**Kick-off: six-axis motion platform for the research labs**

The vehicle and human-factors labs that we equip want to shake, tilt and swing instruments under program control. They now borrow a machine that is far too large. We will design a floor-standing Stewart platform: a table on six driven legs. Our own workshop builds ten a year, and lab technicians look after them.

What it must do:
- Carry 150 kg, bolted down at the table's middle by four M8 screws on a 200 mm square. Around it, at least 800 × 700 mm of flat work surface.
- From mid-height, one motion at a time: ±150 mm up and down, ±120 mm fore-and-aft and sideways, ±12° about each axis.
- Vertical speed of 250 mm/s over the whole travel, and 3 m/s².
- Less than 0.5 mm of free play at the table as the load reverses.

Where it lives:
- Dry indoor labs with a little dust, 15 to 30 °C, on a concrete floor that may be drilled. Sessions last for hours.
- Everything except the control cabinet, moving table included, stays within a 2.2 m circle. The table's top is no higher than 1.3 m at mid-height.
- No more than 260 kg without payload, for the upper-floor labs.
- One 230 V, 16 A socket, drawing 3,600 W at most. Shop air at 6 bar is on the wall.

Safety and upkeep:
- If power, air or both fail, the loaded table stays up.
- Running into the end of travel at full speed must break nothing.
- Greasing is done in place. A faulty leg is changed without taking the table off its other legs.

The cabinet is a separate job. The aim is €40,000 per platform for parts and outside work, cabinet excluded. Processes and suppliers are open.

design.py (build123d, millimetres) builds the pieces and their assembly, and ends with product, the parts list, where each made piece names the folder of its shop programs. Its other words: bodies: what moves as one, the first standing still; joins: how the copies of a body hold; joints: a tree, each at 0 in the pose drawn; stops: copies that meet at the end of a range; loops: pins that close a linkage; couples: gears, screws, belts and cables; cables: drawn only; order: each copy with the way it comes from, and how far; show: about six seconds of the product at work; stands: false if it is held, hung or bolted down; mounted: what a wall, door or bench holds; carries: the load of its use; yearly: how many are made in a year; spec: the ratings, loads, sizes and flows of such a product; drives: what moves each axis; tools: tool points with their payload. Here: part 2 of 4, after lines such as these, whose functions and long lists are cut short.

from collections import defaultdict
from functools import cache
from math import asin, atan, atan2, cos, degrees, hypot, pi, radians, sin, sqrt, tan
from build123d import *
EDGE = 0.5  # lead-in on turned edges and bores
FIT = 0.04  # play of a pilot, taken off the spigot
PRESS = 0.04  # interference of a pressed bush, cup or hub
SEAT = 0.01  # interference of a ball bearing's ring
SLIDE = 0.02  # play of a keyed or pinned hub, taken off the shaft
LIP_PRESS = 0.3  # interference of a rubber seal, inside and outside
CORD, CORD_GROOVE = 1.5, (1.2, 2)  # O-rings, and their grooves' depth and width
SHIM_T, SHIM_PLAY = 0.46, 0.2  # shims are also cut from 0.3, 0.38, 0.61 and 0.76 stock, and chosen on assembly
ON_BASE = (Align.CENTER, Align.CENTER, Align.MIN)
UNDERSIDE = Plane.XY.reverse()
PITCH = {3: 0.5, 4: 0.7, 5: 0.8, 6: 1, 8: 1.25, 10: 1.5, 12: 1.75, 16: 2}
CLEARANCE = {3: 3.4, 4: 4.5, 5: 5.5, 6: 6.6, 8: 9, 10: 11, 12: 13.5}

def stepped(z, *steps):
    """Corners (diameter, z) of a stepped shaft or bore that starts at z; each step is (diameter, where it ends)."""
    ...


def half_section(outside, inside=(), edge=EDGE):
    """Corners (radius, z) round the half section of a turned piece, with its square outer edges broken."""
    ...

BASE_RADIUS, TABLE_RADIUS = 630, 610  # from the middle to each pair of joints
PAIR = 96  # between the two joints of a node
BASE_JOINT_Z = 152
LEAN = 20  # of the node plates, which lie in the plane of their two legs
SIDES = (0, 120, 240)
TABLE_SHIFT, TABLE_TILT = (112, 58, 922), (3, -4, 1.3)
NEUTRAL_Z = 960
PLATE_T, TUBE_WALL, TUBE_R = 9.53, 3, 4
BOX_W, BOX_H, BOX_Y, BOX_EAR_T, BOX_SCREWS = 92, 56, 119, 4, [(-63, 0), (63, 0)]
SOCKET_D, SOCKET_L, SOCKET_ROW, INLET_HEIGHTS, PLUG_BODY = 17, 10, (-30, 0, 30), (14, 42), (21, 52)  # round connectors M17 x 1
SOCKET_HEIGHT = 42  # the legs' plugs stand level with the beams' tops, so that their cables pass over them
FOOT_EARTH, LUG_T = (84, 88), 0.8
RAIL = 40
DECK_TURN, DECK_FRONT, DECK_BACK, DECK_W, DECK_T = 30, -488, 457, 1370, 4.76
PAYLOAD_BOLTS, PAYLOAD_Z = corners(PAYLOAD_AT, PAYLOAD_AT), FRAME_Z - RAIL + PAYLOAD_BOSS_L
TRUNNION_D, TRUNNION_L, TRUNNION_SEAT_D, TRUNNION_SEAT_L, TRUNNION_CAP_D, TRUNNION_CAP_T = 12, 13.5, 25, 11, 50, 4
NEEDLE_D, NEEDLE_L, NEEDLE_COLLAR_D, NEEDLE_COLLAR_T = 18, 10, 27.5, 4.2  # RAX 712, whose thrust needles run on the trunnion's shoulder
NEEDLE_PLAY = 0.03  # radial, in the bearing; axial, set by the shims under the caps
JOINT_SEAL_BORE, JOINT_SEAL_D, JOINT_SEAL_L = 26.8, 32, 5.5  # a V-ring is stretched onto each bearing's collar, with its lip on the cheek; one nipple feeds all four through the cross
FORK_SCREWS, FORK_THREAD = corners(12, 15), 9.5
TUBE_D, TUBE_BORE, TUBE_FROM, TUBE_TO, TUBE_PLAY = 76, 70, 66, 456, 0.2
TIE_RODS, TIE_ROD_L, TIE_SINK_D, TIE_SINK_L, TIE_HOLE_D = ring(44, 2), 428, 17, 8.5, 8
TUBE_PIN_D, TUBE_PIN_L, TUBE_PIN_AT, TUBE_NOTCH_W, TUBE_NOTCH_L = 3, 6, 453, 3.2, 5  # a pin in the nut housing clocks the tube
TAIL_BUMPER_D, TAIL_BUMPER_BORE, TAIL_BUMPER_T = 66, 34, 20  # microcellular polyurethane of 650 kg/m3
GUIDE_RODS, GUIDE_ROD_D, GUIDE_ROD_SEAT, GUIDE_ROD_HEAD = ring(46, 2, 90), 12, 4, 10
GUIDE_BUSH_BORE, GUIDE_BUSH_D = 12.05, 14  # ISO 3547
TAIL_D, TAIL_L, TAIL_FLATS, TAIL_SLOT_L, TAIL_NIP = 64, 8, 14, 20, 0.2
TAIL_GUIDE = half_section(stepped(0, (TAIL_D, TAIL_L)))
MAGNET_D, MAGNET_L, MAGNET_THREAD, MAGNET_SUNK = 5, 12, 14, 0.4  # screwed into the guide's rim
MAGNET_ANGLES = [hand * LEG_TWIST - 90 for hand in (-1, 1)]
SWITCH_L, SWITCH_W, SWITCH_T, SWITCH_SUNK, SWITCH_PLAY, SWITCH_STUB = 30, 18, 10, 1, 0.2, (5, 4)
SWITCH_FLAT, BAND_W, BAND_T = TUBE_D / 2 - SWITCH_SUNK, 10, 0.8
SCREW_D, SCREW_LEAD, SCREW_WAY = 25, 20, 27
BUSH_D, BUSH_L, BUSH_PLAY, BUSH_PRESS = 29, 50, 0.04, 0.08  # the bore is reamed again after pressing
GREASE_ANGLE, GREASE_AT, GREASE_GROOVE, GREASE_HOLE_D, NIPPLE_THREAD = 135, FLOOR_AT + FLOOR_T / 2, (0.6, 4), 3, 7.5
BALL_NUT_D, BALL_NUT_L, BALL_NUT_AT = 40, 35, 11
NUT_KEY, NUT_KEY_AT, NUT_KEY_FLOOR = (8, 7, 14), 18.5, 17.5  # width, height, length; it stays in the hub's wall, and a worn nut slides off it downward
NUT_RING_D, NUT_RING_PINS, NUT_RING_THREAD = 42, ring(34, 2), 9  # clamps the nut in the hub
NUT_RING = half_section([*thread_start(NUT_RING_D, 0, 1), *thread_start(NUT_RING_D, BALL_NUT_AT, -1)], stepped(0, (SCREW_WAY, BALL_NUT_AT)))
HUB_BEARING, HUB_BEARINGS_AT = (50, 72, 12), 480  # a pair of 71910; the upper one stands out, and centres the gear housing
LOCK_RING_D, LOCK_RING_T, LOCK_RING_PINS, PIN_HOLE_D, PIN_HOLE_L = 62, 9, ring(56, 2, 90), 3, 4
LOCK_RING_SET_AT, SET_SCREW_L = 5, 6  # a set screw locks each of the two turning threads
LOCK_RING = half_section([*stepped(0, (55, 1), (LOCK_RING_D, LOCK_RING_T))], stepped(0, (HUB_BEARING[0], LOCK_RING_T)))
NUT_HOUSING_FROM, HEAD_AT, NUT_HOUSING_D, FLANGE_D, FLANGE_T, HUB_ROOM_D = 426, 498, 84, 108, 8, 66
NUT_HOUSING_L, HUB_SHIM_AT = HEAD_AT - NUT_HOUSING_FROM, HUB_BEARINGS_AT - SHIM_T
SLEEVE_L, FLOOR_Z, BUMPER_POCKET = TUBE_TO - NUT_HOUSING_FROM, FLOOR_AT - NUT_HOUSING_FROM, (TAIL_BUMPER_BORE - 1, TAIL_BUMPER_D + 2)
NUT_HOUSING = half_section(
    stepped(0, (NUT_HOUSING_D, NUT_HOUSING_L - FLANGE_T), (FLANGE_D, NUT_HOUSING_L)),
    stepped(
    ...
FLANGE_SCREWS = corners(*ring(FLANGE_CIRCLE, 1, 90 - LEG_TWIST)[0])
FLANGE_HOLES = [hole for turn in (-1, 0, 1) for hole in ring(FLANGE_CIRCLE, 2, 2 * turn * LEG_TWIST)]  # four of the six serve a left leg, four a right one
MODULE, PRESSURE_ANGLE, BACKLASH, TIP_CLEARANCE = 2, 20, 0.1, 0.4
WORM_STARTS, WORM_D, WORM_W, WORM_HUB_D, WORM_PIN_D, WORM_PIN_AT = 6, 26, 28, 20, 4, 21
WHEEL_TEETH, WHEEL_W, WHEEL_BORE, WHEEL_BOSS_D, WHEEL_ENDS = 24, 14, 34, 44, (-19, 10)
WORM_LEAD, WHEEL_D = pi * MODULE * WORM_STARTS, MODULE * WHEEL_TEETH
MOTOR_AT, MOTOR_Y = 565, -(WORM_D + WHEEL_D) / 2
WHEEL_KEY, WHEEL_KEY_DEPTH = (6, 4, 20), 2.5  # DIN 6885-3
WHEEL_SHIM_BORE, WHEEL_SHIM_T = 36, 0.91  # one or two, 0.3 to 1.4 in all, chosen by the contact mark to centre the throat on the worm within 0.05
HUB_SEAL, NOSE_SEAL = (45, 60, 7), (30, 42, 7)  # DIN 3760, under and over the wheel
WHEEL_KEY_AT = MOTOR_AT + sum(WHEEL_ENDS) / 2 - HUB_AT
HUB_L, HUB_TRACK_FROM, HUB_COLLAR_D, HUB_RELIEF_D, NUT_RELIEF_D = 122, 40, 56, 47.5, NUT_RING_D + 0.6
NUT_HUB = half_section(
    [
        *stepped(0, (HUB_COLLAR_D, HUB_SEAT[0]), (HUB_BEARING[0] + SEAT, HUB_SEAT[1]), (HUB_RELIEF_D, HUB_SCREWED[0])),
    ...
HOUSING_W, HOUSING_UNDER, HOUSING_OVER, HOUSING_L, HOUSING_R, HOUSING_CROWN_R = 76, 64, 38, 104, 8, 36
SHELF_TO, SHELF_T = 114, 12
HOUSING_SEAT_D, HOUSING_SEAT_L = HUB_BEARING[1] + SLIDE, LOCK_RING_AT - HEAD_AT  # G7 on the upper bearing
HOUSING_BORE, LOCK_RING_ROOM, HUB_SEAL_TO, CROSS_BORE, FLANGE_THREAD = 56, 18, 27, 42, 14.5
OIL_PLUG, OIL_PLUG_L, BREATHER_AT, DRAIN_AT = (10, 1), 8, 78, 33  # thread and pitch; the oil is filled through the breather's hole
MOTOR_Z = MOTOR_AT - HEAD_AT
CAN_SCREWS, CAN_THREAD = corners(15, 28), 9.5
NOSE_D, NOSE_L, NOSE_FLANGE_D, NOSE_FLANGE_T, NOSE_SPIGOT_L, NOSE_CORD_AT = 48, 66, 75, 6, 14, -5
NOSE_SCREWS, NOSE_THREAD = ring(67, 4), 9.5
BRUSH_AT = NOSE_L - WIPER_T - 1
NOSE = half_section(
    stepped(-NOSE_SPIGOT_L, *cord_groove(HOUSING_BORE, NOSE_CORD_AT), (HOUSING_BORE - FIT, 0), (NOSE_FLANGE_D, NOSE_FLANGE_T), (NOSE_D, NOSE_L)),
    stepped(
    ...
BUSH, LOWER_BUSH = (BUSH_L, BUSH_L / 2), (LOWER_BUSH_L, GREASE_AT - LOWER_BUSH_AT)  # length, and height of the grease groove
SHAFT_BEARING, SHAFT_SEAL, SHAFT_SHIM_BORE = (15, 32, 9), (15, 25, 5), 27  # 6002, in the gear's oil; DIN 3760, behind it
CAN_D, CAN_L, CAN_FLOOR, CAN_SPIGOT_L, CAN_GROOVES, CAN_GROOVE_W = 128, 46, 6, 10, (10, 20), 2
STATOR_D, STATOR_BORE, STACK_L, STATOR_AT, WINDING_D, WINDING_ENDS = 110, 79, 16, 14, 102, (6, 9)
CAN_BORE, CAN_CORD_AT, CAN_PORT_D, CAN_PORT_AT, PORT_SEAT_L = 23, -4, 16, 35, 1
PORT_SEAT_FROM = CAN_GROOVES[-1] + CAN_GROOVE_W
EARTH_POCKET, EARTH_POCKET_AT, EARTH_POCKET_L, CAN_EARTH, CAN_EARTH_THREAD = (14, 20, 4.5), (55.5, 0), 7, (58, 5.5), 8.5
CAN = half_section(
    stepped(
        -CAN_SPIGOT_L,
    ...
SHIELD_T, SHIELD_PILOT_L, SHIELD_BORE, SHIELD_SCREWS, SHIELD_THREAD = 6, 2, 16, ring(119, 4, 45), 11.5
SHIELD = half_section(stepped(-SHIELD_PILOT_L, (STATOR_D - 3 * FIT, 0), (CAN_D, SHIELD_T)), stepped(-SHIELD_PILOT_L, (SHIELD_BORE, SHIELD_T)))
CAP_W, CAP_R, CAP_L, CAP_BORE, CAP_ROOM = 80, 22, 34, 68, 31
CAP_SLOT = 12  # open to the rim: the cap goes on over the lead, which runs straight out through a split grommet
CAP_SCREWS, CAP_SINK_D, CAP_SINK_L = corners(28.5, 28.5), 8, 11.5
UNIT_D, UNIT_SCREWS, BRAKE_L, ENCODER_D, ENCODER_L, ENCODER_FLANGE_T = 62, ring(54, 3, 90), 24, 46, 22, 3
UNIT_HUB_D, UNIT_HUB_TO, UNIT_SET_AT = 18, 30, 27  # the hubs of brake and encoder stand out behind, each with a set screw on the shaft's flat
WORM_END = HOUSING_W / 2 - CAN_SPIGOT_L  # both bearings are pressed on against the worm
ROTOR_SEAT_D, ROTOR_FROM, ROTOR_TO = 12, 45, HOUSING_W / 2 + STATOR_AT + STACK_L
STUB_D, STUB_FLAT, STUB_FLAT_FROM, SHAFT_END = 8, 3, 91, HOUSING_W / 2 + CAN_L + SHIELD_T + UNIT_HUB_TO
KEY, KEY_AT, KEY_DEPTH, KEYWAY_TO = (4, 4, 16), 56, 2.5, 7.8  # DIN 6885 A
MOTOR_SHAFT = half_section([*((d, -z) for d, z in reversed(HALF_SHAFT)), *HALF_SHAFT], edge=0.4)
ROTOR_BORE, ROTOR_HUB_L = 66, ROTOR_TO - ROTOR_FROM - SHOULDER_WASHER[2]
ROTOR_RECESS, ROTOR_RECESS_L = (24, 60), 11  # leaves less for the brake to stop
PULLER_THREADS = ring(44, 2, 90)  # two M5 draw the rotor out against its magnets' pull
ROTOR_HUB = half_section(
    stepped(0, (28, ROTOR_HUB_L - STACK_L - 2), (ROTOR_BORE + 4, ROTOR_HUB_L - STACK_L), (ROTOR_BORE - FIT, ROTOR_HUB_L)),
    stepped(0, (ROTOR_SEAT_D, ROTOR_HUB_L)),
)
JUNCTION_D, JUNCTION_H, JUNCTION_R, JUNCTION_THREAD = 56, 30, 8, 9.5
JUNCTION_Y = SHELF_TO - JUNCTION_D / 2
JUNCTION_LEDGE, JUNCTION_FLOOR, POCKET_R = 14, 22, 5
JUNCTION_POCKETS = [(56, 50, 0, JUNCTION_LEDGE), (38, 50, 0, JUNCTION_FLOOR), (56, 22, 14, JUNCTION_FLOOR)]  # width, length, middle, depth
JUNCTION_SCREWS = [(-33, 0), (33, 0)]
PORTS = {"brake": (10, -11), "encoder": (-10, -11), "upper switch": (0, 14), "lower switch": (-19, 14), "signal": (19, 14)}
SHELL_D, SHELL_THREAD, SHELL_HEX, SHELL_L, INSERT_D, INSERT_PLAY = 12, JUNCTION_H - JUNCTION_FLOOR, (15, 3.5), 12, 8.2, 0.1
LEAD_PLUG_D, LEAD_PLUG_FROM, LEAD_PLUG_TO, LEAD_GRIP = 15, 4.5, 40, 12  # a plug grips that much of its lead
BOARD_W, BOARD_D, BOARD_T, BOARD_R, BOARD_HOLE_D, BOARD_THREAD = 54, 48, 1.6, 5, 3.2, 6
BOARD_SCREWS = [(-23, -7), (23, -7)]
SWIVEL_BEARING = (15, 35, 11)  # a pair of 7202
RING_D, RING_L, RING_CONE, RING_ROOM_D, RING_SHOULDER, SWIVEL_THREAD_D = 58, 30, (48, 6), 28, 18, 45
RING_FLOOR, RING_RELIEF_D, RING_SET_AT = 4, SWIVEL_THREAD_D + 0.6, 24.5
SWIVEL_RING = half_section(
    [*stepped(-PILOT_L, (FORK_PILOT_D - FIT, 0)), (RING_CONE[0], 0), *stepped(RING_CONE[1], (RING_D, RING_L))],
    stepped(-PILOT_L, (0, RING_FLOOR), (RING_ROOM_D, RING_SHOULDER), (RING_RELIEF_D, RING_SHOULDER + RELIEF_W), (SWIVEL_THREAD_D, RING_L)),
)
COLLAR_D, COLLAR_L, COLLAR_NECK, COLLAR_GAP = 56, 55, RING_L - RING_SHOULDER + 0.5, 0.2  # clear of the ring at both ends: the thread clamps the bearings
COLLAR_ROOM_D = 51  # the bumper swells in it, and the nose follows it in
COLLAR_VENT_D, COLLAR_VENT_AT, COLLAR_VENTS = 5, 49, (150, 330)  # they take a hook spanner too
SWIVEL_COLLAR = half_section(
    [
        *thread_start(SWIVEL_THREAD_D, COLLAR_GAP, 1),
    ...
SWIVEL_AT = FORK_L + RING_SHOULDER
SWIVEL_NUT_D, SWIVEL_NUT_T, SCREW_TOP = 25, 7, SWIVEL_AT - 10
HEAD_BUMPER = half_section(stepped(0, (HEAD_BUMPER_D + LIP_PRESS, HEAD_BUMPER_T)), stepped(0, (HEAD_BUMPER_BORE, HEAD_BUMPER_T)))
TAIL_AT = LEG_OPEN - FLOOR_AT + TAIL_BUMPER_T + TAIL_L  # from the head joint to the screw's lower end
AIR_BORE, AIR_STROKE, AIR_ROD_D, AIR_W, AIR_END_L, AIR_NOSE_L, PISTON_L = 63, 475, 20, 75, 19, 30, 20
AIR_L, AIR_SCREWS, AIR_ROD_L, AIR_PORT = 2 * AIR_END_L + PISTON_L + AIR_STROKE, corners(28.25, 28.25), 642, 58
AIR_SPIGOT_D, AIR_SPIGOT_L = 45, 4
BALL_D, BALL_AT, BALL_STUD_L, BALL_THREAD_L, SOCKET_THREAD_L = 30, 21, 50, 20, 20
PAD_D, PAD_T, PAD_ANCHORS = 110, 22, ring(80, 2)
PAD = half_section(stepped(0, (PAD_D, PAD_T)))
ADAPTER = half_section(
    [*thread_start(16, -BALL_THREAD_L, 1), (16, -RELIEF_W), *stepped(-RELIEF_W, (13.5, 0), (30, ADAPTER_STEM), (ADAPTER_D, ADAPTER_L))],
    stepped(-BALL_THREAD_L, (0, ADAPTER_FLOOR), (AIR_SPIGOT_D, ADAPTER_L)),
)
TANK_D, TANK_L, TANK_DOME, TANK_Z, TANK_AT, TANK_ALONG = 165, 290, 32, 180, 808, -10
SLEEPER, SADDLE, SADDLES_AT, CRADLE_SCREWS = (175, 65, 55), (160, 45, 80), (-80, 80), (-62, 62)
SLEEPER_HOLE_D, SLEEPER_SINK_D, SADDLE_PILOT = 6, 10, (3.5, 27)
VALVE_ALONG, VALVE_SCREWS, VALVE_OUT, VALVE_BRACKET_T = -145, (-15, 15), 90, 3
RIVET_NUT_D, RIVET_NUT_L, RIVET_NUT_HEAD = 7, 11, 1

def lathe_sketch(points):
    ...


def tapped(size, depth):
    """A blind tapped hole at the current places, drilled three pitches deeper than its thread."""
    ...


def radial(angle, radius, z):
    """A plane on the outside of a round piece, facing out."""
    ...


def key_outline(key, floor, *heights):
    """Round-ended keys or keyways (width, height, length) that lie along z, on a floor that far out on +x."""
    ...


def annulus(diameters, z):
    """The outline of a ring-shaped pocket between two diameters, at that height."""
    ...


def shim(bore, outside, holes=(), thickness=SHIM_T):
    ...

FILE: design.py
@cache
def make_tail_guide():
    with BuildPart() as guide:
        revolve(lathe_sketch(TAIL_GUIDE), Axis.Z)
        with BuildSketch():
            SlotOverall(TAIL_SLOT_L, TAIL_FLATS, rotation=90)
        extrude(amount=TAIL_L, mode=Mode.SUBTRACT)
        with Locations(*((x, y, TAIL_L) for x, y in GUIDE_RODS)):
            CounterSinkHole(GUIDE_BUSH_D / 2, GUIDE_BUSH_D / 2 + EDGE, TAIL_L, 90)
        with Locations(*TIE_RODS):
            Hole(TIE_HOLE_D / 2)
        with Locations(*(radial(a, TAIL_D / 2, TAIL_L / 2) for a in MAGNET_ANGLES)):
            tapped(MAGNET_D, MAGNET_THREAD)
    return guide.part


@cache
def make_tail_bumper():
    """Its bore is notched for the four rods."""
    with BuildPart() as bumper:
        with BuildSketch():
            add(annulus((TAIL_BUMPER_BORE, TAIL_BUMPER_D), 0))
            SlotCenterPoint((0, 0), GUIDE_RODS[0], GUIDE_ROD_D + 1, mode=Mode.SUBTRACT)
            SlotCenterPoint((0, 0), TIE_RODS[0], TIE_HOLE_D, mode=Mode.SUBTRACT)
        extrude(amount=TAIL_BUMPER_T)
    return bumper.part


@cache
def make_head_bumper():
    with BuildPart() as bumper:
        revolve(lathe_sketch(HEAD_BUMPER), Axis.Z)
    return bumper.part


NUT_GREASE_PORT, NOSE_GREASE_PORT = radial(GREASE_ANGLE, NUT_HOUSING_D / 2, GREASE_AT - NUT_HOUSING_FROM), radial(GREASE_ANGLE, NOSE_D / 2, BRUSH_AT - BUSH_L / 2)
TUBE_PIN_HOLES = [radial(angle, NUT_HOUSING_D / 2, TUBE_PIN_AT - NUT_HOUSING_FROM) for angle in MAGNET_ANGLES]


@cache
def make_nut_housing():
    with BuildPart() as housing:
        revolve(lathe_sketch(NUT_HOUSING), Axis.Z)
        extrude(annulus(BUMPER_POCKET, SLEEVE_L), FLOOR_Z - SLEEVE_L, mode=Mode.SUBTRACT)
        with Locations(UNDERSIDE.offset(-FLOOR_Z)), Locations(*GUIDE_RODS):
            Hole(GUIDE_ROD_D / 2, GUIDE_ROD_HEAD)
        with Locations(*TIE_RODS):
            Hole(6 / 2)
        with Locations(*((x, y, NUT_HOUSING_L) for x, y in FLANGE_HOLES)):
            Hole(CLEARANCE[6] / 2, FLANGE_T)
        with Locations(*TUBE_PIN_HOLES):
            Hole(TUBE_PIN_D / 2, TUBE_PIN_L)
        with Locations(NUT_GREASE_PORT):
            CounterBoreHole((6 - PITCH[6]) / 2, 6 / 2, NIPPLE_THREAD, NUT_HOUSING_D / 2)
    return housing.part


@cache
def make_nut_hub():
    with BuildPart() as hub:
        revolve(lathe_sketch(NUT_HUB), Axis.Z)
        extrude(key_outline(NUT_KEY, 0, NUT_KEY_AT), HUB_COLLAR_D, mode=Mode.SUBTRACT)
        extrude(key_outline(WHEEL_KEY, WHEEL_BORE / 2 - WHEEL_KEY_DEPTH, WHEEL_KEY_AT), WHEEL_KEY[1], mode=Mode.SUBTRACT)
    return hub.part


@cache
def make_nut_ring():
    with BuildPart() as clamp:
        revolve(lathe_sketch(NUT_RING), Axis.Z)
        with Locations(UNDERSIDE), Locations(*NUT_RING_PINS):
            Hole(PIN_HOLE_D / 2, PIN_HOLE_L)
    return clamp.part


@cache
def make_lock_ring():
    with BuildPart() as lock:
        revolve(lathe_sketch(LOCK_RING), Axis.Z)
        with Locations(*((x, y, LOCK_RING_T) for x, y in LOCK_RING_PINS)):
            Hole(PIN_HOLE_D / 2, PIN_HOLE_L)
        with Locations(radial(0, LOCK_RING_D / 2, LOCK_RING_SET_AT)):
            Hole(4 / 2, 2 * SET_SCREW_L)
    return lock.part


@cache
def make_hub_shim():
    """Chosen so that the gear housing's shoulder nips the outer rings as the flange closes."""
    return shim(HUB_ROOM_D, HUB_BEARING[1] - SHIM_PLAY)


@cache
def make_wheel_shim():
    """Lies under the worm wheel; its bore passes over the key."""
    return shim(WHEEL_SHIM_BORE, WHEEL_BOSS_D, thickness=WHEEL_SHIM_T)


@cache
def make_shaft_shim():
    """Chosen to leave the motor shaft 0.02 to 0.1 of end play."""
    return shim(SHAFT_SHIM_BORE, SHAFT_BEARING[1] - SHIM_PLAY)


def housing_plan(shelf):
    """The gear housing seen along the leg, through its shelf or above it."""
    with BuildSketch() as plan:
        with Locations((0, -HOUSING_UNDER)):
            Rectangle(HOUSING_W, HOUSING_UNDER + (SHELF_TO if shelf else HOUSING_OVER), align=(Align.CENTER, Align.MIN))
        fillet(plan.vertices().group_by(Axis.Y)[0], HOUSING_R)
        fillet(plan.vertices().group_by(Axis.Y)[-1], JUNCTION_R if shelf else HOUSING_CROWN_R)
    return plan.sketch


def motor_face(side):
    """A side of the gear housing, with its origin on the motor axis and y along the leg."""
    return Plane((side * HOUSING_W / 2, MOTOR_Y, MOTOR_Z), x_dir=(0, side, 0), z_dir=(side, 0, 0))


BREATHER_PORT, DRAIN_PORT = radial(90, HOUSING_OVER, BREATHER_AT), radial(-90, HOUSING_UNDER, DRAIN_AT)


@cache
def make_gear_housing():
    with BuildPart() as housing:
        extrude(housing_plan(shelf=True), SHELF_T)
        extrude(housing_plan(shelf=False), HOUSING_L)
        with Locations(UNDERSIDE):
            CounterSinkHole(HOUSING_SEAT_D / 2, HOUSING_SEAT_D / 2 + EDGE, HOUSING_SEAT_L, 90)
            Hole(HUB_ROOM_D / 2, LOCK_RING_ROOM)
            with Locations((0, 0, -LOCK_RING_ROOM)):
                CounterSinkHole(HUB_SEAL[1] / 2, HUB_SEAL[1] / 2 + EDGE, HUB_SEAL_TO - LOCK_RING_ROOM, 90)
            with Locations(*FLANGE_SCREWS):
                tapped(6, FLANGE_THREAD)
        with Locations((0, 0, HOUSING_L)):
            CounterSinkHole(HOUSING_BORE / 2, HOUSING_BORE / 2 + EDGE, HOUSING_L, 90)
            with Locations(*NOSE_SCREWS):
                tapped(4, NOSE_THREAD)
        with Locations(motor_face(1), motor_face(-1)):
            CounterSinkHole(CROSS_BORE / 2, CROSS_BORE / 2 + EDGE, HOUSING_W / 2, 90)
            with Locations(*CAN_SCREWS):
                tapped(5, CAN_THREAD)
        with Locations((0, JUNCTION_Y)), Locations(*JUNCTION_SCREWS):
            Hole(CLEARANCE[4] / 2)
        with Locations(BREATHER_PORT):
            Hole(OIL_PLUG[0] / 2, HOUSING_OVER)
        with Locations(DRAIN_PORT):
            CounterBoreHole((OIL_PLUG[0] - OIL_PLUG[1]) / 2, OIL_PLUG[0] / 2, OIL_PLUG_L + 2, HOUSING_UNDER)
    return housing.part


@cache
def make_nose():
    with BuildPart() as nose:
        revolve(lathe_sketch(NOSE), Axis.Z)
        with Locations(*((x, y, NOSE_FLANGE_T) for x, y in NOSE_SCREWS)):
            Hole(CLEARANCE[4] / 2, NOSE_FLANGE_T)
        with Locations(NOSE_GREASE_PORT):
            Hole(6 / 2, NOSE_D / 2)
    return nose.part


def bush_section(length, groove_at):
    outside, (depth, width) = BUSH_D + BUSH_PRESS, GREASE_GROOVE
    steps = (outside, groove_at - width / 2), (outside - 2 * depth, groove_at + width / 2), (outside, length)
    return half_section(stepped(0, *steps), stepped(0, (SCREW_D + BUSH_PLAY, length)))


def greased_bush(length, groove_at):
    with BuildPart() as bush:
        revolve(lathe_sketch(bush_section(length, groove_at)), Axis.Z)
        with Locations(radial(0, 0, groove_at)):
            Hole(GREASE_HOLE_D / 2)
    return bush.part


@cache
def make_bush():
    return greased_bush(*BUSH)


@cache
def make_lower_bush():
    return greased_bush(*LOWER_BUSH)


@cache
def make_motor_shaft():
    with BuildPart() as shaft:
        revolve(lathe_sketch(MOTOR_SHAFT), Axis.Z)
        extrude(key_outline(KEY, ROTOR_SEAT_D / 2 - KEY_DEPTH, -KEY_AT, KEY_AT), KEY[1], mode=Mode.SUBTRACT)
        with BuildSketch(Plane.YZ.offset(STUB_FLAT)), GridLocations(0, SHAFT_END + STUB_FLAT_FROM, 1, 2):
            Rectangle(STUB_D, SHAFT_END - STUB_FLAT_FROM)
        extrude(amount=STUB_D, mode=Mode.SUBTRACT)
        with Locations(radial(0, 0, WORM_PIN_AT)):
            Hole(WORM_PIN_D / 2)
    return shaft.part


@cache
def make_motor_can():
    with BuildPart() as can:
        revolve(lathe_sketch(CAN), Axis.Z)
        with Locations(*((x, y, CAN_FLOOR) for x, y in CAN_SCREWS)):
            Hole(CLEARANCE[5] / 2, CAN_FLOOR)
        with Locations(*((x, y, CAN_L) for x, y in SHIELD_SCREWS)):
            tapped(4, SHIELD_THREAD)
        with Locations((0, PORT_SEAT_L - CAN_D / 2, PORT_SEAT_FROM)):
            Box(CAN_D, 2 * PORT_SEAT_L, CAN_L, align=(Align.CENTER, Align.MAX, Align.MIN), mode=Mode.SUBTRACT)
        with Locations(radial(-90, CAN_D / 2, CAN_PORT_AT)):
            Hole(CAN_PORT_D / 2, CAN_D - STATOR_D)
        with BuildSketch(Plane.XY.offset(CAN_L)), Locations(EARTH_POCKET_AT):
            RectangleRounded(*EARTH_POCKET)
        extrude(amount=-EARTH_POCKET_L, mode=Mode.SUBTRACT)
        with Locations((*CAN_EARTH, CAN_L - EARTH_POCKET_L)):
            tapped(4, CAN_EARTH_THREAD)
    return can.part


@cache
def make_rotor_hub():
    with BuildPart() as hub:
        revolve(lathe_sketch(ROTOR_HUB), Axis.Z)
        extrude(annulus(ROTOR_RECESS, ROTOR_HUB_L), -ROTOR_RECESS_L, mode=Mode.SUBTRACT)
        Box(KEYWAY_TO, KEY[0], ROTOR_HUB_L, align=(Align.MIN, Align.CENTER, Align.MIN), mode=Mode.SUBTRACT)
        with Locations(*PULLER_THREADS):
            Hole(5 / 2)
    return hub.part


@cache
def make_end_shield():
    with BuildPart() as shield:
        revolve(lathe_sketch(SHIELD), Axis.Z)
        for spots, diameter in ((SHIELD_SCREWS, CLEARANCE[4]), (CAP_SCREWS, 4), (UNIT_SCREWS, 3)):
            with Locations(*spots):
                Hole(diameter / 2)
    return shield.part


@cache
def make_end_cap():
    with BuildPart() as cap:
        with BuildSketch():
            RectangleRounded(CAP_W, CAP_W, CAP_R)
        extrude(amount=CAP_L)
        chamfer(cap.edges().group_by(Axis.Z)[-1], 2 * EDGE)
        Hole(CAP_BORE / 2, CAP_ROOM)
        with Locations(*((x, y, CAP_L) for x, y in CAP_SCREWS)):
            CounterBoreHole(CLEARANCE[4] / 2, CAP_SINK_D / 2, CAP_SINK_L)
        Box(CAP_SLOT, CAP_W, CAP_SLOT, align=(Align.CENTER, Align.MAX, Align.MIN), mode=Mode.SUBTRACT)
    return cap.part


@cache
def make_junction_box():
    with BuildPart() as box:
        with BuildSketch():
            RectangleRounded(HOUSING_W, JUNCTION_D, JUNCTION_R)
        extrude(amount=JUNCTION_H)
        chamfer(box.edges().group_by(Axis.Z)[-1], 2 * EDGE)
        for width, length, middle, depth in JUNCTION_POCKETS:
            with BuildSketch(), Locations((0, middle)):
                RectangleRounded(width, length, POCKET_R)
            extrude(amount=depth, mode=Mode.SUBTRACT)
        with Locations(UNDERSIDE), Locations(*JUNCTION_SCREWS):
            tapped(4, JUNCTION_THREAD)
        with Locations(*(Pos(x, y, JUNCTION_LEDGE) * Rot(180, 0, 0) for x, y in BOARD_SCREWS)):
            tapped(3, BOARD_THREAD)
        with Locations(*((x, y, JUNCTION_H) for x, y in PORTS.values())):
            Hole(SHELL_D / 2, SHELL_THREAD)
    return box.part


@cache
def make_leg_board():
    with BuildPart() as board:
        with BuildSketch():
            RectangleRounded(BOARD_W, BOARD_D, BOARD_R)
        extrude(amount=BOARD_T)
        with Locations(*BOARD_SCREWS):
            Hole(BOARD_HOLE_D / 2)
    return board.part


@cache
def make_swivel_ring():
    with BuildPart() as swivel:
        revolve(lathe_sketch(SWIVEL_RING), Axis.Z)
        with Locations(UNDERSIDE), Locations(*FORK_SCREWS):
            tapped(5, FORK_THREAD)
        with Locations(radial(0, RING_D / 2, RING_SET_AT)):
            Hole(4 / 2, 2 * SET_SCREW_L)
    return swivel.part


@cache
def make_swivel_collar():
    with BuildPart() as collar:
        revolve(lathe_sketch(SWIVEL_COLLAR), Axis.Z)
        with Locations(*(radial(angle, COLLAR_D / 2, COLLAR_VENT_AT) for angle in COLLAR_VENTS)):
            Hole(COLLAR_VENT_D / 2, COLLAR_D - COLLAR_ROOM_D)
    return collar.part


# Counterbalance pieces


@cache
def make_cylinder_pad():
    with BuildPart() as pad:
        revolve(lathe_sketch(PAD), Axis.Z)
        Hole(16 / 2)
        with Locations(*PAD_ANCHORS):
            Hole(CLEARANCE[12] / 2)
    return pad.part


@cache
def make_cylinder_adapter():
    with BuildPart() as adapter:
        revolve(lathe_sketch(ADAPTER), Axis.Z)
        with Locations(*AIR_SCREWS):
            Hole(CLEARANCE[8] / 2)
    return adapter.part


@cache
def make_sleeper():
    with BuildPart() as sleeper:
        Box(*SLEEPER, align=ON_BASE)
        with Locations(UNDERSIDE), Locations(*((x, 0) for x in CRADLE_SCREWS)):
            CounterSinkHole(SLEEPER_HOLE_D / 2, SLEEPER_SINK_D / 2, counter_sink_angle=90)
    return sleeper.part


@cache
def make_saddle():
    """Lies flat: y is up in the product."""
    width, thickness, height = SADDLE
    with BuildPart() as saddle:
        with BuildSketch():
            Rectangle(width, height, align=(Align.CENTER, Align.MIN))
            with Locations((0, TANK_Z - SLEEPER[2])):
                Circle(TANK_D / 2, mode=Mode.SUBTRACT)
        extrude(amount=thickness)
        with Locations(Plane.XZ), Locations(*((x, thickness / 2) for x in CRADLE_SCREWS)):
            Hole(SADDLE_PILOT[0] / 2, SADDLE_PILOT[1])
    return saddle.part


# Bought parts, modelled to their outer sizes

CAP_HEADS = {3: (5.5, 2.5), 4: (7, 3), 5: (8.5, 4), 6: (10, 5), 8: (13, 6)}  # head, key
BUTTON_HEADS = {5: (9.5, 2.75, 3), 8: (14, 4.4, 5)}  # head, height, key


def hexagon(flats, turn=0):
    with BuildSketch() as sketch:
        RegularPolygon(flats / 2, 6, major_radius=False, rotation=turn)
    return sketch.sketch


def screw(outline, key, top):
    with BuildPart() as part:
        revolve(lathe_sketch(half_section(outline, edge=0)), Axis.Z)
        with BuildSketch(Plane.XY.offset(top)):
            RegularPolygon(key / 2, 6, major_radius=False)
        extrude(amount=-0.6 * key, mode=Mode.SUBTRACT)
    return part.part


@cache
def make_cap_screw(size, length):
    head, key = CAP_HEADS[size]
    return screw(stepped(-length, (size, 0), (head, size)), key, size)


@cache
def make_button_screw(size, length):
    head, height, key = BUTTON_HEADS[size]
    return screw([*stepped(-length, (size, 0), (head, height / 4)), (1.3 * key, height)], key, height)


@cache
def make_countersunk_screw(size, head, length):
    return screw([*stepped(-length, (size, (size - head) / 2)), (head, 0)], 0.625 * size, 0)


@cache
def make_set_screw(size, length):
    return screw(stepped(-length, (size, 0)), size / 2, 0)


@cache
def make_tie_rod():
    with BuildPart() as rod:
        revolve(lathe_sketch(half_section(stepped(-TIE_ROD_L, (6, 0)))), Axis.Z)
    return rod.part


@cache
def make_hex_nut(size, flats, height):
    with BuildPart() as nut:
        extrude(hexagon(flats), height)
        Hole(size / 2)
    return nut.part


@cache
def make_lug(size):
    """A ring terminal, with its barrel along +x."""
    with BuildPart() as lug:
        Cylinder(size, LUG_T, align=ON_BASE)
        Box(3 * size, size, LUG_T, align=(Align.MIN, Align.CENTER, Align.MIN))
        with Locations((2.25 * size, 0)):
            Box(1.5 * size, size, 3, align=ON_BASE)
        Hole((size + 0.3) / 2)
    return lug.part

@cache
def make_rivet_nut():
    """Its shank is drawn without the bulge that setting raises under the wall"""
    with BuildPart() as nut:
        revolve(lathe_sketch(half_section(stepped(-RIVET_NUT_L, (RIVET_NUT_D, 0), (10, RIVET_NUT_HEAD)), stepped(-RIVET_NUT_L, (5, RIVET_NUT_HEAD)), 0)), Axis.Z)
    return nut.part


@cache
def make_slotted_nut(size, outside, height):
    """Its face is narrow, and bears on a hub or an inner ring alone."""
    with BuildPart() as nut:
        revolve(lathe_sketch(half_section([(outside - 4, 0), *stepped(2, (outside, height))], stepped(0, (size, height)), 0)), Axis.Z)
        with PolarLocations(outside / 2, 4):
            Box(3, 4, height, align=ON_BASE, mode=Mode.SUBTRACT)
    return nut.part


@cache
def make_ring(bore, outside, width, edge=0):
    """A washer, wiper, magnet ring or bearing ring."""
    with BuildPart() as part:
        revolve(lathe_sketch(half_section(stepped(0, (outside, width)), stepped(0, (bore, width)), edge)), Axis.Z)
    return part.part


@cache
def make_shaft_seal(shaft, seat, width):
    """Its back is at z = 0, and its lip looks up, toward the oil."""
    lip, rim = (shaft - LIP_PRESS) / 2, (seat + LIP_PRESS) / 2
    section = [(lip + 1, 0), (rim, 0), (rim, width), (rim - 1.5, width), (rim - 1.5, 1.5), (lip + 2, 1.5), (lip + 2, width - 1), (lip, width - 1), (lip, width - 2)]
    with BuildPart() as seal:
        revolve(lathe_sketch(section), Axis.Z)
    return seal.part


@cache
def make_joint_seal():
    bore, rim, waist = JOINT_SEAL_BORE / 2, JOINT_SEAL_D / 2, NEEDLE_COLLAR_T - 1
    with BuildPart() as seal:
        revolve(lathe_sketch([(bore, 0), (rim, 0), (rim, waist), (bore + 1, waist), (rim, JOINT_SEAL_L - 0.5), (rim, JOINT_SEAL_L), (rim - 0.5, JOINT_SEAL_L), (bore, waist + 0.5)]), Axis.Z)
    return seal.part


@cache
def make_o_ring(seat):
    """For a spigot in a seat of that diameter; its bore is 2.5 less."""
    with BuildPart() as cord:
        Torus((seat - 2.5 + CORD) / 2, CORD / 2)
    return cord.part


def make_inner_ring(bore, outside, width):
    return make_ring(bore, bore + (outside - bore) / 3, width, 0.3)


def make_outer_ring(bore, outside, width):
    """With the balls, cage and seals."""
    return make_ring(bore + (outside - bore) / 3 + 0.1, outside, width, 0.3)


@cache
def make_needle_bearing():
    outside = stepped(-NEEDLE_L, (NEEDLE_D + PRESS, 0), (NEEDLE_COLLAR_D, NEEDLE_COLLAR_T))
    with BuildPart() as bearing:
        revolve(lathe_sketch(half_section(outside, stepped(-NEEDLE_L, (TRUNNION_D + NEEDLE_PLAY, NEEDLE_COLLAR_T)))), Axis.Z)
    return bearing.part


@cache
def make_ball_screw():
    """The head joint is the origin. Its maker machines both ends; the flats are shorter than the tail guide, which is clamped on them."""
    shoulder = SWIVEL_AT + 2 * SWIVEL_BEARING[2]
    with BuildPart() as spindle:
        journal = [(SWIVEL_BEARING[0] + SEAT, -SWIVEL_AT - 1), (SWIVEL_BEARING[0], -SCREW_TOP)]
        revolve(lathe_sketch(half_section(stepped(TAIL_L - TAIL_AT, (SCREW_D, -shoulder - 1), (20, -shoulder), *journal))), Axis.Z)
        with BuildSketch(Plane.XY.offset(TAIL_L - TAIL_AT)):
            SlotOverall(TAIL_SLOT_L - FIT, TAIL_FLATS - FIT, rotation=90)
        extrude(amount=TAIL_NIP - TAIL_L)
        with Locations(UNDERSIDE.offset(TAIL_AT)):
            tapped(8, 20)
    return spindle.part


@cache
def make_ball_nut():
    """Its keyway runs from end to end."""
    with BuildPart() as nut:
        revolve(lathe_sketch(half_section(stepped(0, (BALL_NUT_D - SLIDE, BALL_NUT_L)), stepped(0, (SCREW_D + 0.1, BALL_NUT_L)))), Axis.Z)
        with Locations((NUT_KEY_FLOOR, 0)):
            Box(NUT_KEY[1], NUT_KEY[0], BALL_NUT_L, align=(Align.MIN, Align.CENTER, Align.MIN), mode=Mode.SUBTRACT)
    return nut.part


def worm_flank(radius):
    """Half the thickness of the worm's thread along its axis, at that radius."""
    return pi * MODULE / 4 - (radius - WORM_D / 2) * tan(radians(PRESSURE_ANGLE))


@cache
def make_worm():
    """One of its threads is centred on +x at z = 0."""
    tip, root, twist = WORM_D / 2 + MODULE, WORM_D / 2 - MODULE - TIP_CLEARANCE, 360 * WORM_W / WORM_LEAD
    radii = [root + (tip - root) * k / 4 for k in range(5)]

    def flank(start, side, radius):
        turn = radians(360 * (start / WORM_STARTS + side * (worm_flank(radius) - BACKLASH / 2) / WORM_LEAD) - twist / 2)
        return radius * cos(turn), radius * sin(turn)

    with BuildSketch(Plane.XY.offset(-WORM_W / 2)) as section:
        with BuildLine():
            for start in range(WORM_STARTS):
                Spline(*(flank(start, -1, r) for r in radii))
                RadiusArc(flank(start, -1, tip), flank(start, 1, tip), -tip)
                Spline(*(flank(start, 1, r) for r in reversed(radii)))
                RadiusArc(flank(start, 1, root), flank(start + 1, -1, root), -root)
        make_face()
    with BuildPart() as worm:
        add(Solid.extrude_linear_with_rotation(section.sketch.face(), (0, 0, -WORM_W / 2), (0, 0, WORM_W), twist))
        Cylinder(WORM_HUB_D / 2, 2 * WORM_END)
        Hole((SHAFT_BEARING[0] + SEAT + SLIDE) / 2)
        with Locations(radial(0, 0, WORM_PIN_AT)):
            Hole(WORM_PIN_D / 2)
    return worm.part


def wheel_gap(z):
    """The section, at that height, of the gap on -y that the worm's thread sweeps out as it rolls through the wheel."""
    reach = sqrt((WORM_D / 2 + MODULE + TIP_CLEARANCE) ** 2 - z**2)
    root, rim = -MOTOR_Y - reach, WHEEL_D / 2 + 2 * MODULE

    def flank(side, radius):
        turns = []
        for depth in (root + (radius - root) * k / 100 for k in range(101)):
            y, aside = -MOTOR_Y - depth, sqrt(max(radius**2 - depth**2, 0))
            x = WORM_LEAD * atan2(z, y) / 2 / pi + side * worm_flank(hypot(y, z))
            turns += [atan2(at, depth) - 2 * (at - x) / WHEEL_D for at in (-aside, aside)]
        turn = max(turns) if side > 0 else min(turns)
        return radius * sin(turn), -radius * cos(turn)

    left, right = ([flank(side, root + (rim - root) * (k / 8) ** 1.5) for k in range(9)] for side in (-1, 1))
    with BuildSketch(Plane.XY.offset(z)) as section:
        with BuildLine():
            Spline(*left)
            Line(left[-1], right[-1])
            Spline(*reversed(right))
            Line(right[0], left[0])
        make_face()
    return section.sketch


@cache
def make_worm_wheel():
    """The worm's axis lies at z = 0."""
    low, high = WHEEL_ENDS
    blank = stepped(low, (WHEEL_BOSS_D, -WHEEL_W / 2), (WHEEL_D + 3 * MODULE, WHEEL_W / 2), (WHEEL_BOSS_D, high))
    with BuildPart() as gap:
        loft([wheel_gap(k * (WHEEL_W + 1) / 6) for k in range(-3, 4)])
    with BuildPart() as wheel:
        revolve(lathe_sketch(half_section(blank, stepped(low, (WHEEL_BORE, high)))), Axis.Z)
        Torus(-MOTOR_Y, WORM_D / 2 - MODULE, mode=Mode.SUBTRACT)  # throat
        with PolarLocations(0, WHEEL_TEETH):
            add(gap.part, mode=Mode.SUBTRACT)
        Box(WHEEL_BORE / 2 - WHEEL_KEY_DEPTH + WHEEL_KEY[1] + 0.2, WHEEL_KEY[0], 2 * (high - low), align=(Align.MIN, Align.CENTER, Align.CENTER), mode=Mode.SUBTRACT)
    return wheel.part


@cache
def make_key(key):
    with BuildPart() as part:
        extrude(key_outline(key, 0, 0), key[1])
    return part.part


@cache
def make_stator():
    below, above = WINDING_ENDS
    outside = stepped(-below, (WINDING_D, 0), (STATOR_D - FIT, STACK_L), (WINDING_D, STACK_L + above))
    inside = stepped(-below, (STATOR_BORE + 3, 0), (STATOR_BORE, STACK_L), (STATOR_BORE + 3, STACK_L + above))
    with BuildPart() as stator:
        revolve(lathe_sketch(half_section(outside, inside)), Axis.Z)
    return stator.part


UNIT_HUB = stepped(2, (UNIT_HUB_D, 8), (40, 11), (UNIT_HUB_D, UNIT_HUB_TO))  # friction disc or code wheel on its hub


def unit_case(outside):
    with BuildPart() as case:
        revolve(lathe_sketch(half_section(outside, stepped(0, (UNIT_HUB_D + 0.2, 7.9), (41, 11.1), (UNIT_HUB_D + 0.2, outside[-1][1])), 0)), Axis.Z)
        with Locations(*UNIT_SCREWS):
            Hole(CLEARANCE[3] / 2)
    return case.part


@cache
def make_brake():
    return unit_case(stepped(0, (UNIT_D, BRAKE_L)))


@cache
def make_encoder():
    return unit_case(stepped(0, (UNIT_D, ENCODER_FLANGE_T), (ENCODER_D, ENCODER_L)))


@cache
def make_unit_hub():
    with BuildPart() as hub:
        revolve(lathe_sketch(half_section(UNIT_HUB, edge=0)), Axis.Z)
        with BuildSketch():
            Circle((STUB_D + FIT) / 2)
            split(bisect_by=Plane.YZ.offset(STUB_FLAT + FIT / 2), keep=Keep.BOTTOM)
        extrude(amount=UNIT_HUB_TO, mode=Mode.SUBTRACT)
        with Locations(radial(0, UNIT_HUB_D / 2, UNIT_SET_AT)):
            Hole(3 / 2, UNIT_HUB_D / 2)
    return hub.part


@cache
def make_shell(pins):
    """Of an M12 panel connector: with pins it has its coupling thread outside, with sockets inside."""
    flats, collar = SHELL_HEX
    outside = [(SHELL_D, SHELL_L)] if pins else [(SHELL_D, 0), (SHELL_D + 2, SHELL_L)]
    with BuildPart() as shell:
        revolve(lathe_sketch(half_section(stepped(-SHELL_THREAD, *outside))), Axis.Z)
        extrude(hexagon(flats), collar)
        Hole((INSERT_D + INSERT_PLAY) / 2)
        if not pins:
            with Locations((0, 0, SHELL_L)):
                Hole(SHELL_D / 2, SHELL_L - collar)
    return shell.part


@cache
def make_insert():
    """It stands on the board, with its coding groove on +x; the contacts are left out"""
    height = JUNCTION_H - JUNCTION_LEDGE + SHELL_L - 1
    with BuildPart() as insert:
        revolve(lathe_sketch(half_section(stepped(0, (INSERT_D, height)))), Axis.Z)
        with Locations((INSERT_D / 2, 0, height)):
            Box(2, 1.5, SHELL_L, mode=Mode.SUBTRACT)
    return insert.part


@cache
def make_lead_plug(lead, pins=True):
    """An M12 plug, moulded onto its lead; its key and contacts are left out"""
    front = [(SHELL_D, SHELL_L + 0.5)] if pins else []
    outside = stepped(LEAD_PLUG_FROM, *front, (LEAD_PLUG_D, 22), (LEAD_PLUG_D - 2, 34), (LEAD_PLUG_D - 6, LEAD_PLUG_TO))
    inside = stepped(LEAD_PLUG_FROM, (INSERT_D + INSERT_PLAY, SHELL_L - 1) if pins else (SHELL_D, SHELL_L), (0, LEAD_PLUG_TO - LEAD_GRIP), (lead, LEAD_PLUG_TO))
    with BuildPart() as plug:
        revolve(lathe_sketch(half_section(outside, inside)), Axis.Z)
    return plug.part


MOTOR_SOCKET_THREAD, MOTOR_SOCKET_HEX, ELBOW_AT, ELBOW_L, ELBOW_TURN = 6, (19, 3.5), 29, 38, 15  # the motors' connectors, M17 x 1


@cache
def make_motor_socket():
    """The stator's tails and the earth core are crimped to contacts that click into it from behind; these are left out"""
    flats, collar = MOTOR_SOCKET_HEX
    with BuildPart() as socket:
        revolve(lathe_sketch(half_section(stepped(-MOTOR_SOCKET_THREAD, (CAN_PORT_D, 0), (SOCKET_D, collar + SOCKET_L)))), Axis.Z)
        extrude(hexagon(flats, 30), collar)
        with Locations((0, 0, -MOTOR_SOCKET_THREAD), (0, 0, collar + SOCKET_L)):
            Hole(SOCKET_D / 2 - 2, SOCKET_L - 2)
        with Locations((SOCKET_D / 2 - 2, 0, collar)):
            Box(2, 2, SOCKET_L, align=ON_BASE)  # key
    return socket.part


@cache
def make_angled_plug():
    """Its lead leaves along +x; the keyed insert is left out"""
    diameter = PLUG_BODY[0]
    with BuildPart() as plug:
        revolve(lathe_sketch(half_section(stepped(1, (diameter, 19), (diameter - 2, ELBOW_AT + 9)))), Axis.Z)
        Hole(SOCKET_D / 2, SOCKET_L)
        with Locations(radial(0, ELBOW_L, ELBOW_AT)):
            Cylinder(diameter / 2 - 2.5, ELBOW_L, align=(Align.CENTER, Align.CENTER, Align.MAX))
            Cylinder(diameter / 2 - 1, LEAD_GRIP, align=(Align.CENTER, Align.CENTER, Align.MAX))
            Hole(LEAD_D / 2, LEAD_GRIP)
    return plug.part


@cache
def make_grommet():
    """It lies in the cap's slot, in the cap's coordinates, with a lip on each side of the wall."""
    outside, inside, lip, wide = CAP_W / 2, CAP_BORE / 2 - 1, 1, CAP_SLOT + 4
    with BuildPart() as grommet:
        for start, end, width in ((inside - lip, inside, wide), (inside, outside, CAP_SLOT + LIP_PRESS), (outside, outside + 2 * lip, wide)):
            with Locations((0, -start)):
                Box(width, end - start, CAP_SLOT, align=(Align.CENTER, Align.MAX, Align.MIN))
        with Locations(radial(-90, outside, CAP_SLOT / 2)):
            Hole(UNIT_LEAD_D / 2)
    return grommet.part


@cache
def make_nipple():
    """Its head looks along +x."""
    with BuildPart() as nipple:
        Cylinder(6 / 2, 5.5, align=(Align.CENTER, Align.CENTER, Align.MAX))
        Box(9, 9, 12, align=ON_BASE)
        with BuildSketch(Plane.XY.offset(8)):
            Polygon((0, 0), (14, 0), (14, 2), (11.5, 3.25), (9, 2.25), (0, 3), align=None)
        revolve(axis=Axis((0, 0, 8), (1, 0, 0)))
    return nipple.part


@cache
def make_straight_nipple():
    with BuildPart() as nipple:
        revolve(lathe_sketch(half_section([*stepped(-5.5, (6, 3)), (4.5, 6), (6.5, 8), (4, 10)], edge=0)), Axis.Z)
        extrude(hexagon(7), 3)
    return nipple.part


@cache
def make_breather():
    """Its taper thread seals, and is drawn straight"""
    with BuildPart() as breather:
        revolve(lathe_sketch(half_section(stepped(-OIL_PLUG_L, (OIL_PLUG[0], 7), (12, 12)))), Axis.Z)
        extrude(hexagon(12), 5)
    return breather.part


@cache
def make_rail_plug():
    """It goes into a tube that runs along +x."""
    with BuildPart() as plug:
        with BuildSketch(Plane.YZ):
            RectangleRounded(RAIL, RAIL, TUBE_R)
        extrude(amount=-3)
        with BuildSketch(Plane.YZ):
            RectangleRounded(RAIL - 2 * TUBE_WALL + PRESS, RAIL - 2 * TUBE_WALL + PRESS, 2)
            Rectangle(RAIL - 4 * TUBE_WALL, RAIL - 4 * TUBE_WALL, mode=Mode.SUBTRACT)
        extrude(amount=12)
    return plug.part


LEAD_D, SIGNAL_D, UNIT_LEAD_D = 9, 6, 4  # screened: a motor's lead, a leg's signal cable, the lead of brake or encoder
SWITCH_LEAD_D = 3
LEAD_AT, LEAD_PITCH = 44, 9  # the three cables on the tube's underside
BOW_LENGTHS = (250, 260, 270)  # free between the lower band and each plug, alike on all legs; high-flex PUR cables, for bends of five diameters


@cache
def make_limit_switch():
    """It lies on its flat on +x, with its lead toward -z."""
    with BuildPart() as switch:
        with Locations((SWITCH_FLAT + SWITCH_T / 2, 0)):
            Box(SWITCH_T, SWITCH_W, SWITCH_L)
            Cylinder(SWITCH_STUB[0] / 2, SWITCH_L / 2 + SWITCH_STUB[1], align=(Align.CENTER, Align.CENTER, Align.MAX))
    return switch.part


@cache
def make_switch_band():
    """Its saddle on +x holds the switch down, its loop on -y holds the cables, and its worm screw is on -x."""
    with BuildPart() as band:
        with BuildSketch():
            with Locations((0, -LEAD_AT + 3)):
                RectangleRounded(3 * LEAD_PITCH + 3, LEAD_D + 8, 4)
                RectangleRounded(3 * LEAD_PITCH + 3 - 2 * BAND_T, LEAD_D + 8 - 2 * BAND_T, 4 - BAND_T, mode=Mode.SUBTRACT)
            with Locations((-TUBE_D / 2 - 3, 0)):
                RectangleRounded(8, 16, 2)
            for wall, mode in ((BAND_T, Mode.ADD), (0, Mode.SUBTRACT)):
                Circle(TUBE_D / 2 + wall, mode=mode)
                Rectangle(SWITCH_FLAT + SWITCH_T + wall, SWITCH_W + 2 * wall, align=(Align.MIN, Align.CENTER), mode=mode)
        extrude(amount=BAND_W / 2, both=True)
    return band.part


def leg_socket(hand, row):
    """The place on a corner box's side for one of a leg's three plugs."""
    return Plane((hand * BOX_W / 2, SOCKET_ROW[row], SOCKET_HEIGHT), x_dir=(0, 0, 1), z_dir=(hand, 0, 0))


LEG_SOCKETS = [leg_socket(hand, row) for hand in (-1, 1) for row in range(len(SOCKET_ROW))]
INLETS = [Plane((x, BOX_W / 2, z), x_dir=(0, 0, 1), z_dir=(0, 1, 0)) for x in SOCKET_ROW for z in INLET_HEIGHTS]


@cache
def make_corner_box():
    """Each leg socket is wired through to an inlet of its own for the cabinet."""
    with BuildPart() as box:
        with BuildSketch():
            RectangleRounded(BOX_W, BOX_W, 4)
        extrude(amount=BOX_H)
        with BuildSketch():
            SlotCenterPoint((0, 0), BOX_SCREWS[1], 18)
        extrude(amount=BOX_EAR_T)
        with Locations(*LEG_SOCKETS, *INLETS):
            Cylinder(SOCKET_D / 2, SOCKET_L, align=ON_BASE)
            Cylinder(SOCKET_D / 2 - 2, SOCKET_L, align=ON_BASE, mode=Mode.SUBTRACT)
            with Locations((SOCKET_D / 2 - 2, 0)):
                Box(2, 2, SOCKET_L, align=ON_BASE)  # key
        with Locations(*BOX_SCREWS):
            Hole(CLEARANCE[6] / 2)
    return box.part


@cache
def make_cable_plug(lead):
    """Its coupling nut screws onto the socket; the keyed insert is left out"""
    diameter, length = PLUG_BODY
    outside = stepped(1, (diameter, 19), (diameter - 3, 38), (diameter - 2, length))
    with BuildPart() as plug:
        revolve(lathe_sketch(half_section(outside, stepped(1, (SOCKET_D, SOCKET_L), (0, length - LEAD_GRIP), (lead, length)))), Axis.Z)
    return plug.part


@cache
def make_air_cylinder():
    with BuildPart() as cylinder:
        for z in (0, AIR_L - AIR_END_L):
            with BuildSketch(Plane.XY.offset(z)):
                RectangleRounded(AIR_W, AIR_W, 8)
            extrude(amount=AIR_END_L)
        with BuildSketch():
            Circle(AIR_BORE / 2 + 3)
            with Locations(*AIR_SCREWS):
                Circle(7)
        extrude(amount=AIR_L)
        Cylinder(16, AIR_L + AIR_NOSE_L, align=ON_BASE)
        Cylinder(AIR_SPIGOT_D / 2 - FIT, AIR_SPIGOT_L, align=(Align.CENTER, Align.CENTER, Align.MAX))
        with Locations(Plane.YZ.offset(AIR_W / 2)), Locations((0, AIR_END_L / 2)):
            Cylinder(8, AIR_PORT - AIR_W / 2, align=ON_BASE)
        with Locations(Plane.YZ.offset(AIR_W / 2)), Locations((0, AIR_L - AIR_END_L / 2)):
            Cone(8, 5, 16, align=ON_BASE)  # silencer: the rod side breathes
        with Locations(*((x, y, AIR_L) for x, y in AIR_SCREWS)):
            Cylinder(6.5, 8, align=ON_BASE)
        with Locations((0, 0, AIR_END_L)):
            Cylinder(AIR_BORE / 2, AIR_STROKE + PISTON_L, align=ON_BASE, mode=Mode.SUBTRACT)
            Cylinder((AIR_ROD_D + 0.1) / 2, AIR_L + AIR_NOSE_L, align=ON_BASE, mode=Mode.SUBTRACT)
        with Locations(UNDERSIDE), Locations(*AIR_SCREWS):
            tapped(8, 16)
    return cylinder.part


@cache
def make_piston_rod():
    with BuildPart() as rod:
        revolve(lathe_sketch(half_section(stepped(0, (AIR_BORE - 0.1, PISTON_L), (AIR_ROD_D, AIR_ROD_L), (16, AIR_ROD_L + BALL_THREAD_L)))), Axis.Z)
    return rod.part


@cache
def make_ball_socket():
    with BuildPart() as socket:
        revolve(lathe_sketch(half_section(stepped(-SOCKET_THREAD_L, (16, 0), (BALL_D + 10, BALL_AT + 6)))), Axis.Z)
        with Locations((0, 0, BALL_AT)):
            Sphere(BALL_D / 2 + 0.05, mode=Mode.SUBTRACT)
    return socket.part


@cache
def make_ball_stud():
    with BuildPart() as stud:
        Sphere(BALL_D / 2)
        revolve(lathe_sketch(half_section(stepped(0, (14, 22), (24, BALL_STUD_L)))), Axis.Z)
        with Locations((0, 0, BALL_STUD_L)):
            Hole(16 / 2, BALL_THREAD_L + 3)
    return stud.part


TANK_PORT, G_QUARTER, PORT_THREAD = 22, (13.16, 1.337), 10  # G1/4: diameter, pitch
TANK_VALVES = [Plane.XY.offset(TANK_L / 2 + 4), radial(200, TANK_D / 2 + 6, -30)]  # shut-off, drain


@cache
def make_receiver():
    straight = TANK_L / 2 - TANK_DOME
    with BuildPart() as tank:
        with BuildSketch(Plane.XZ):
            Rectangle(TANK_D, 2 * straight)
            with Locations((0, -straight), (0, straight)):
                Ellipse(TANK_D / 2, TANK_DOME)
                with Locations((0, -5), (0, 5)):
                    Rectangle(TANK_D + 3, 5)  # weld seams
            Rectangle(24, TANK_L / 2 + TANK_PORT, align=(Align.CENTER, Align.MAX))
            split(bisect_by=Plane.YZ)
        revolve(axis=Axis.Z)
        with Locations(radial(90, TANK_D / 2 - 2, 25 - straight)):
            Cylinder(12, 16, align=ON_BASE)  # safety valve
        with Locations(*TANK_VALVES):
            Cylinder(12, 12, align=(Align.CENTER, Align.CENTER, Align.MAX))
            Hole(G_QUARTER[0] / 2, PORT_THREAD + 3)
    return tank.part


@cache
def make_air_valve():
    with BuildPart() as valve:
        revolve(lathe_sketch(half_section(stepped(-PORT_THREAD, (G_QUARTER[0], 0), (20, 26), (16, 38)), stepped(-PORT_THREAD, (8, 38)))), Axis.Z)
        with Locations((0, 13, 14)):
            Box(8, 8, 8)
            with Locations((0, 6)):
                Box(26, 4, 8)  # handle
    return valve.part


VALVE_W = 50


@cache
def make_regulator():
    """Its bracket lies on the beam at the origin, and its body stands out toward -y."""
    with BuildPart() as valve:
        with Locations((0, 15)):
            Box(VALVE_W, VALVE_OUT, VALVE_BRACKET_T, align=(Align.CENTER, Align.MAX, Align.MIN))
        with Locations((0, -VALVE_OUT)):
            Box(VALVE_W, VALVE_W, VALVE_W + 10)
            Cylinder(16, VALVE_W + 15, align=ON_BASE)
            Cylinder(13, VALVE_W - 5, align=(Align.CENTER, Align.CENTER, Align.MAX))  # drain bowl
            Cylinder(9, VALVE_W + 40, rotation=(0, 90, 0))  # the outlet tee, open from end to end
            with Locations((0, 0, -18)):
                Cylinder(6, VALVE_W, rotation=(0, -90, 0), align=ON_BASE)  # coupling for shop air
            Cylinder(20, VALVE_W, rotation=(90, 0, 0), align=ON_BASE)  # gauge
        with Locations(*((x, 0) for x in VALVE_SCREWS)):
            Hole(CLEARANCE[5] / 2)
    return valve.part


CONSOLE_FOOT, CONSOLE_TOP, CONSOLE_H, CONSOLE_AT = (275, 265), (205, 170), 300, (-125, 20)  # the payload


@cache
def make_console():
    with BuildPart() as console:
        for (length, width), z in ((CONSOLE_FOOT, 0), (CONSOLE_TOP, CONSOLE_H)):
            with BuildSketch(Plane.XY.offset(z)), Locations(CONSOLE_AT):
                RectangleRounded(length, width, 8, align=(Align.MIN, Align.CENTER))
        loft()
        slope = (CONSOLE_FOOT[1] - CONSOLE_TOP[1]) / 2 / CONSOLE_H
        with Locations(Plane((0, CONSOLE_AT[1] - CONSOLE_FOOT[1] / 2, 0), x_dir=(1, 0, 0), z_dir=(0, -1, slope))):
            with Locations((0, 90)):
                Box(165, 110, 4)  # service door
                with GridLocations(150, 95, 2, 2):
                    Cylinder(4, 8)  # its screws
            with Locations((0, 105)):
                Cylinder(7, 12)  # its lock
            with Locations((0, 120)):
                Box(85, 4, 8, mode=Mode.SUBTRACT)  # its finger slot
            with Locations((CONSOLE_AT[0] + CONSOLE_FOOT[0] / 2, 12)), GridLocations(CONSOLE_FOOT[0] - 30, 0, 2, 1):
                Cylinder(4, 4)  # the side's screws
            with Locations((0, 50)), GridLocations(36, 0, 4, 1):
                Box(28, 6, 10, mode=Mode.SUBTRACT)  # vents
        with Locations(UNDERSIDE), Locations(*PAYLOAD_BOLTS):
            tapped(8, 16)
    return console.part


# Where the copies stand, what holds them, and how they go together

PLACES, BODIES = defaultdict(list), defaultdict(list, base=[])
JOINS, JOINTS, LOOPS, COUPLES, STOPS, DRIVES, CABLES, ORDER = ([] for _ in range(8))
EARTH_WIRE = "#8fb02a plastic"
WORLD, FLIP, UP, DOWN = Location(), Rot(0, 180, 0), (0, 0, 1), (0, 0, -1)


def put(piece, body, *places):
    """Notes where copies of a piece stand, and gives their names."""
    names = [f"{piece}-{len(PLACES[piece]) + k + 1}" for k in range(len(places))]
    PLACES[piece] += places
    BODIES[body] += names
    return names


def spread(frame, points, z=0):
    return [frame * Pos(x, y, z) for x, y in points]


def spot(frame, *point):
    return tuple((frame * Pos(*point)).position)


def way(frame, direction):
    return tuple((Vector(spot(frame, *direction)) - frame.position).normalized())


def step(copies, frame=None, direction=UP, travel=30, **more):
    """A step of the order: the copies come from that direction of the frame."""
    return {"put": copies, **({"from": way(frame, direction), "travel": travel} if frame else {}), **more}


def along_path(copies, frame, *moves):
    """A step with several straight moves in the frame, from the copies' place outward."""
    return {"put": copies, "path": [tuple(Vector(spot(frame, *move)) - frame.position) for move in moves]}


def group(name, steps, *how):
    """Steps that are done aside, and the step that puts the result in."""
    return [{"group": name, "steps": steps}, step([f"@{name}"], *how)]


def join(kind, first, second):
    JOINS.extend([a, b, kind] for a in first for b in second)


def joint(name, kind, on, moves, frame, axis=UP, **more):
    JOINTS.append({"name": name, "type": kind, "on": on, "moves": moves, "at": spot(frame, 0, 0, 0), "axis": way(frame, axis), **more})


def cable(diameter, points, finish="black rubber"):
    """points: (body, frame, place, direction)."""
    CABLES.append({"d": diameter, "finish": finish, "through": [[body, spot(frame, *at), way(frame, heading)] for body, frame, at, heading in points]})


def slack_bow(start, end, length, links=12):
    """Places and headings along a cable of that length, which leaves one frame and enters the other along -z, and is bowed by its own stiffness."""
    chord, pull = (end.position - start.position).normalized(), Vector()
    headings = [Vector(way(start, DOWN)), *[chord] * (links - 1), Vector(way(end, DOWN))]
    for _ in range(5 * links):
        places = [start.position]
        for before, after in zip(headings, headings[1:]):
            places.append(places[-1] + (before + after).normalized() * length / links)
        short = (end.position - places[-1]) / length
        pull += short
        for k in range(1, links):
            headings[k] = (headings[k - 1] + headings[k + 1] + pull + short).normalized()
    return list(zip(places, headings))[links // 3 : links : 2]


def screws(piece, body, frame, points, z=0, travel=45):
    """Screws whose heads bear at the height z of the frame, as one step."""
    return step(put(piece, body, *spread(frame, points, z)), frame, UP, travel)


def pose(shift=(0, 0, NEUTRAL_Z), tilt=(0, 0, 0)):
    roll, pitch, yaw = tilt
    return Pos(*shift) * Rot(0, 0, yaw) * Rot(0, pitch, 0) * Rot(roll, 0, 0)


def foot_node(side):
    return Rot(0, 0, side) * Pos(0, -BASE_RADIUS, BASE_JOINT_Z) * Rot(90 - LEAN, 0, 0) * Rot(0, 0, 180)


def head_node(table, side):
    return table * Rot(0, 0, side) * Pos(0, -TABLE_RADIUS, 0) * Rot(90 + LEAN, 0, 0)


def leg_ends(table, side, hand):
    """The foot and head joint of the leg that leans to the right (hand 1) or left (-1) from a corner."""
    return foot_node(side) * Pos(-hand * PAIR / 2, 0), head_node(table, side + 60 * hand) * Pos(-hand * PAIR / 2, 0)


def leg_length(table, side, hand):
    foot, head = leg_ends(table, side, hand)
    return (head.position - foot.position).length


TABLE = pose(TABLE_SHIFT, TABLE_TILT)
DECK = TABLE * Rot(0, 0, DECK_TURN)
LEGS = [(side, hand) for side in SIDES for hand in (-1, 1)]
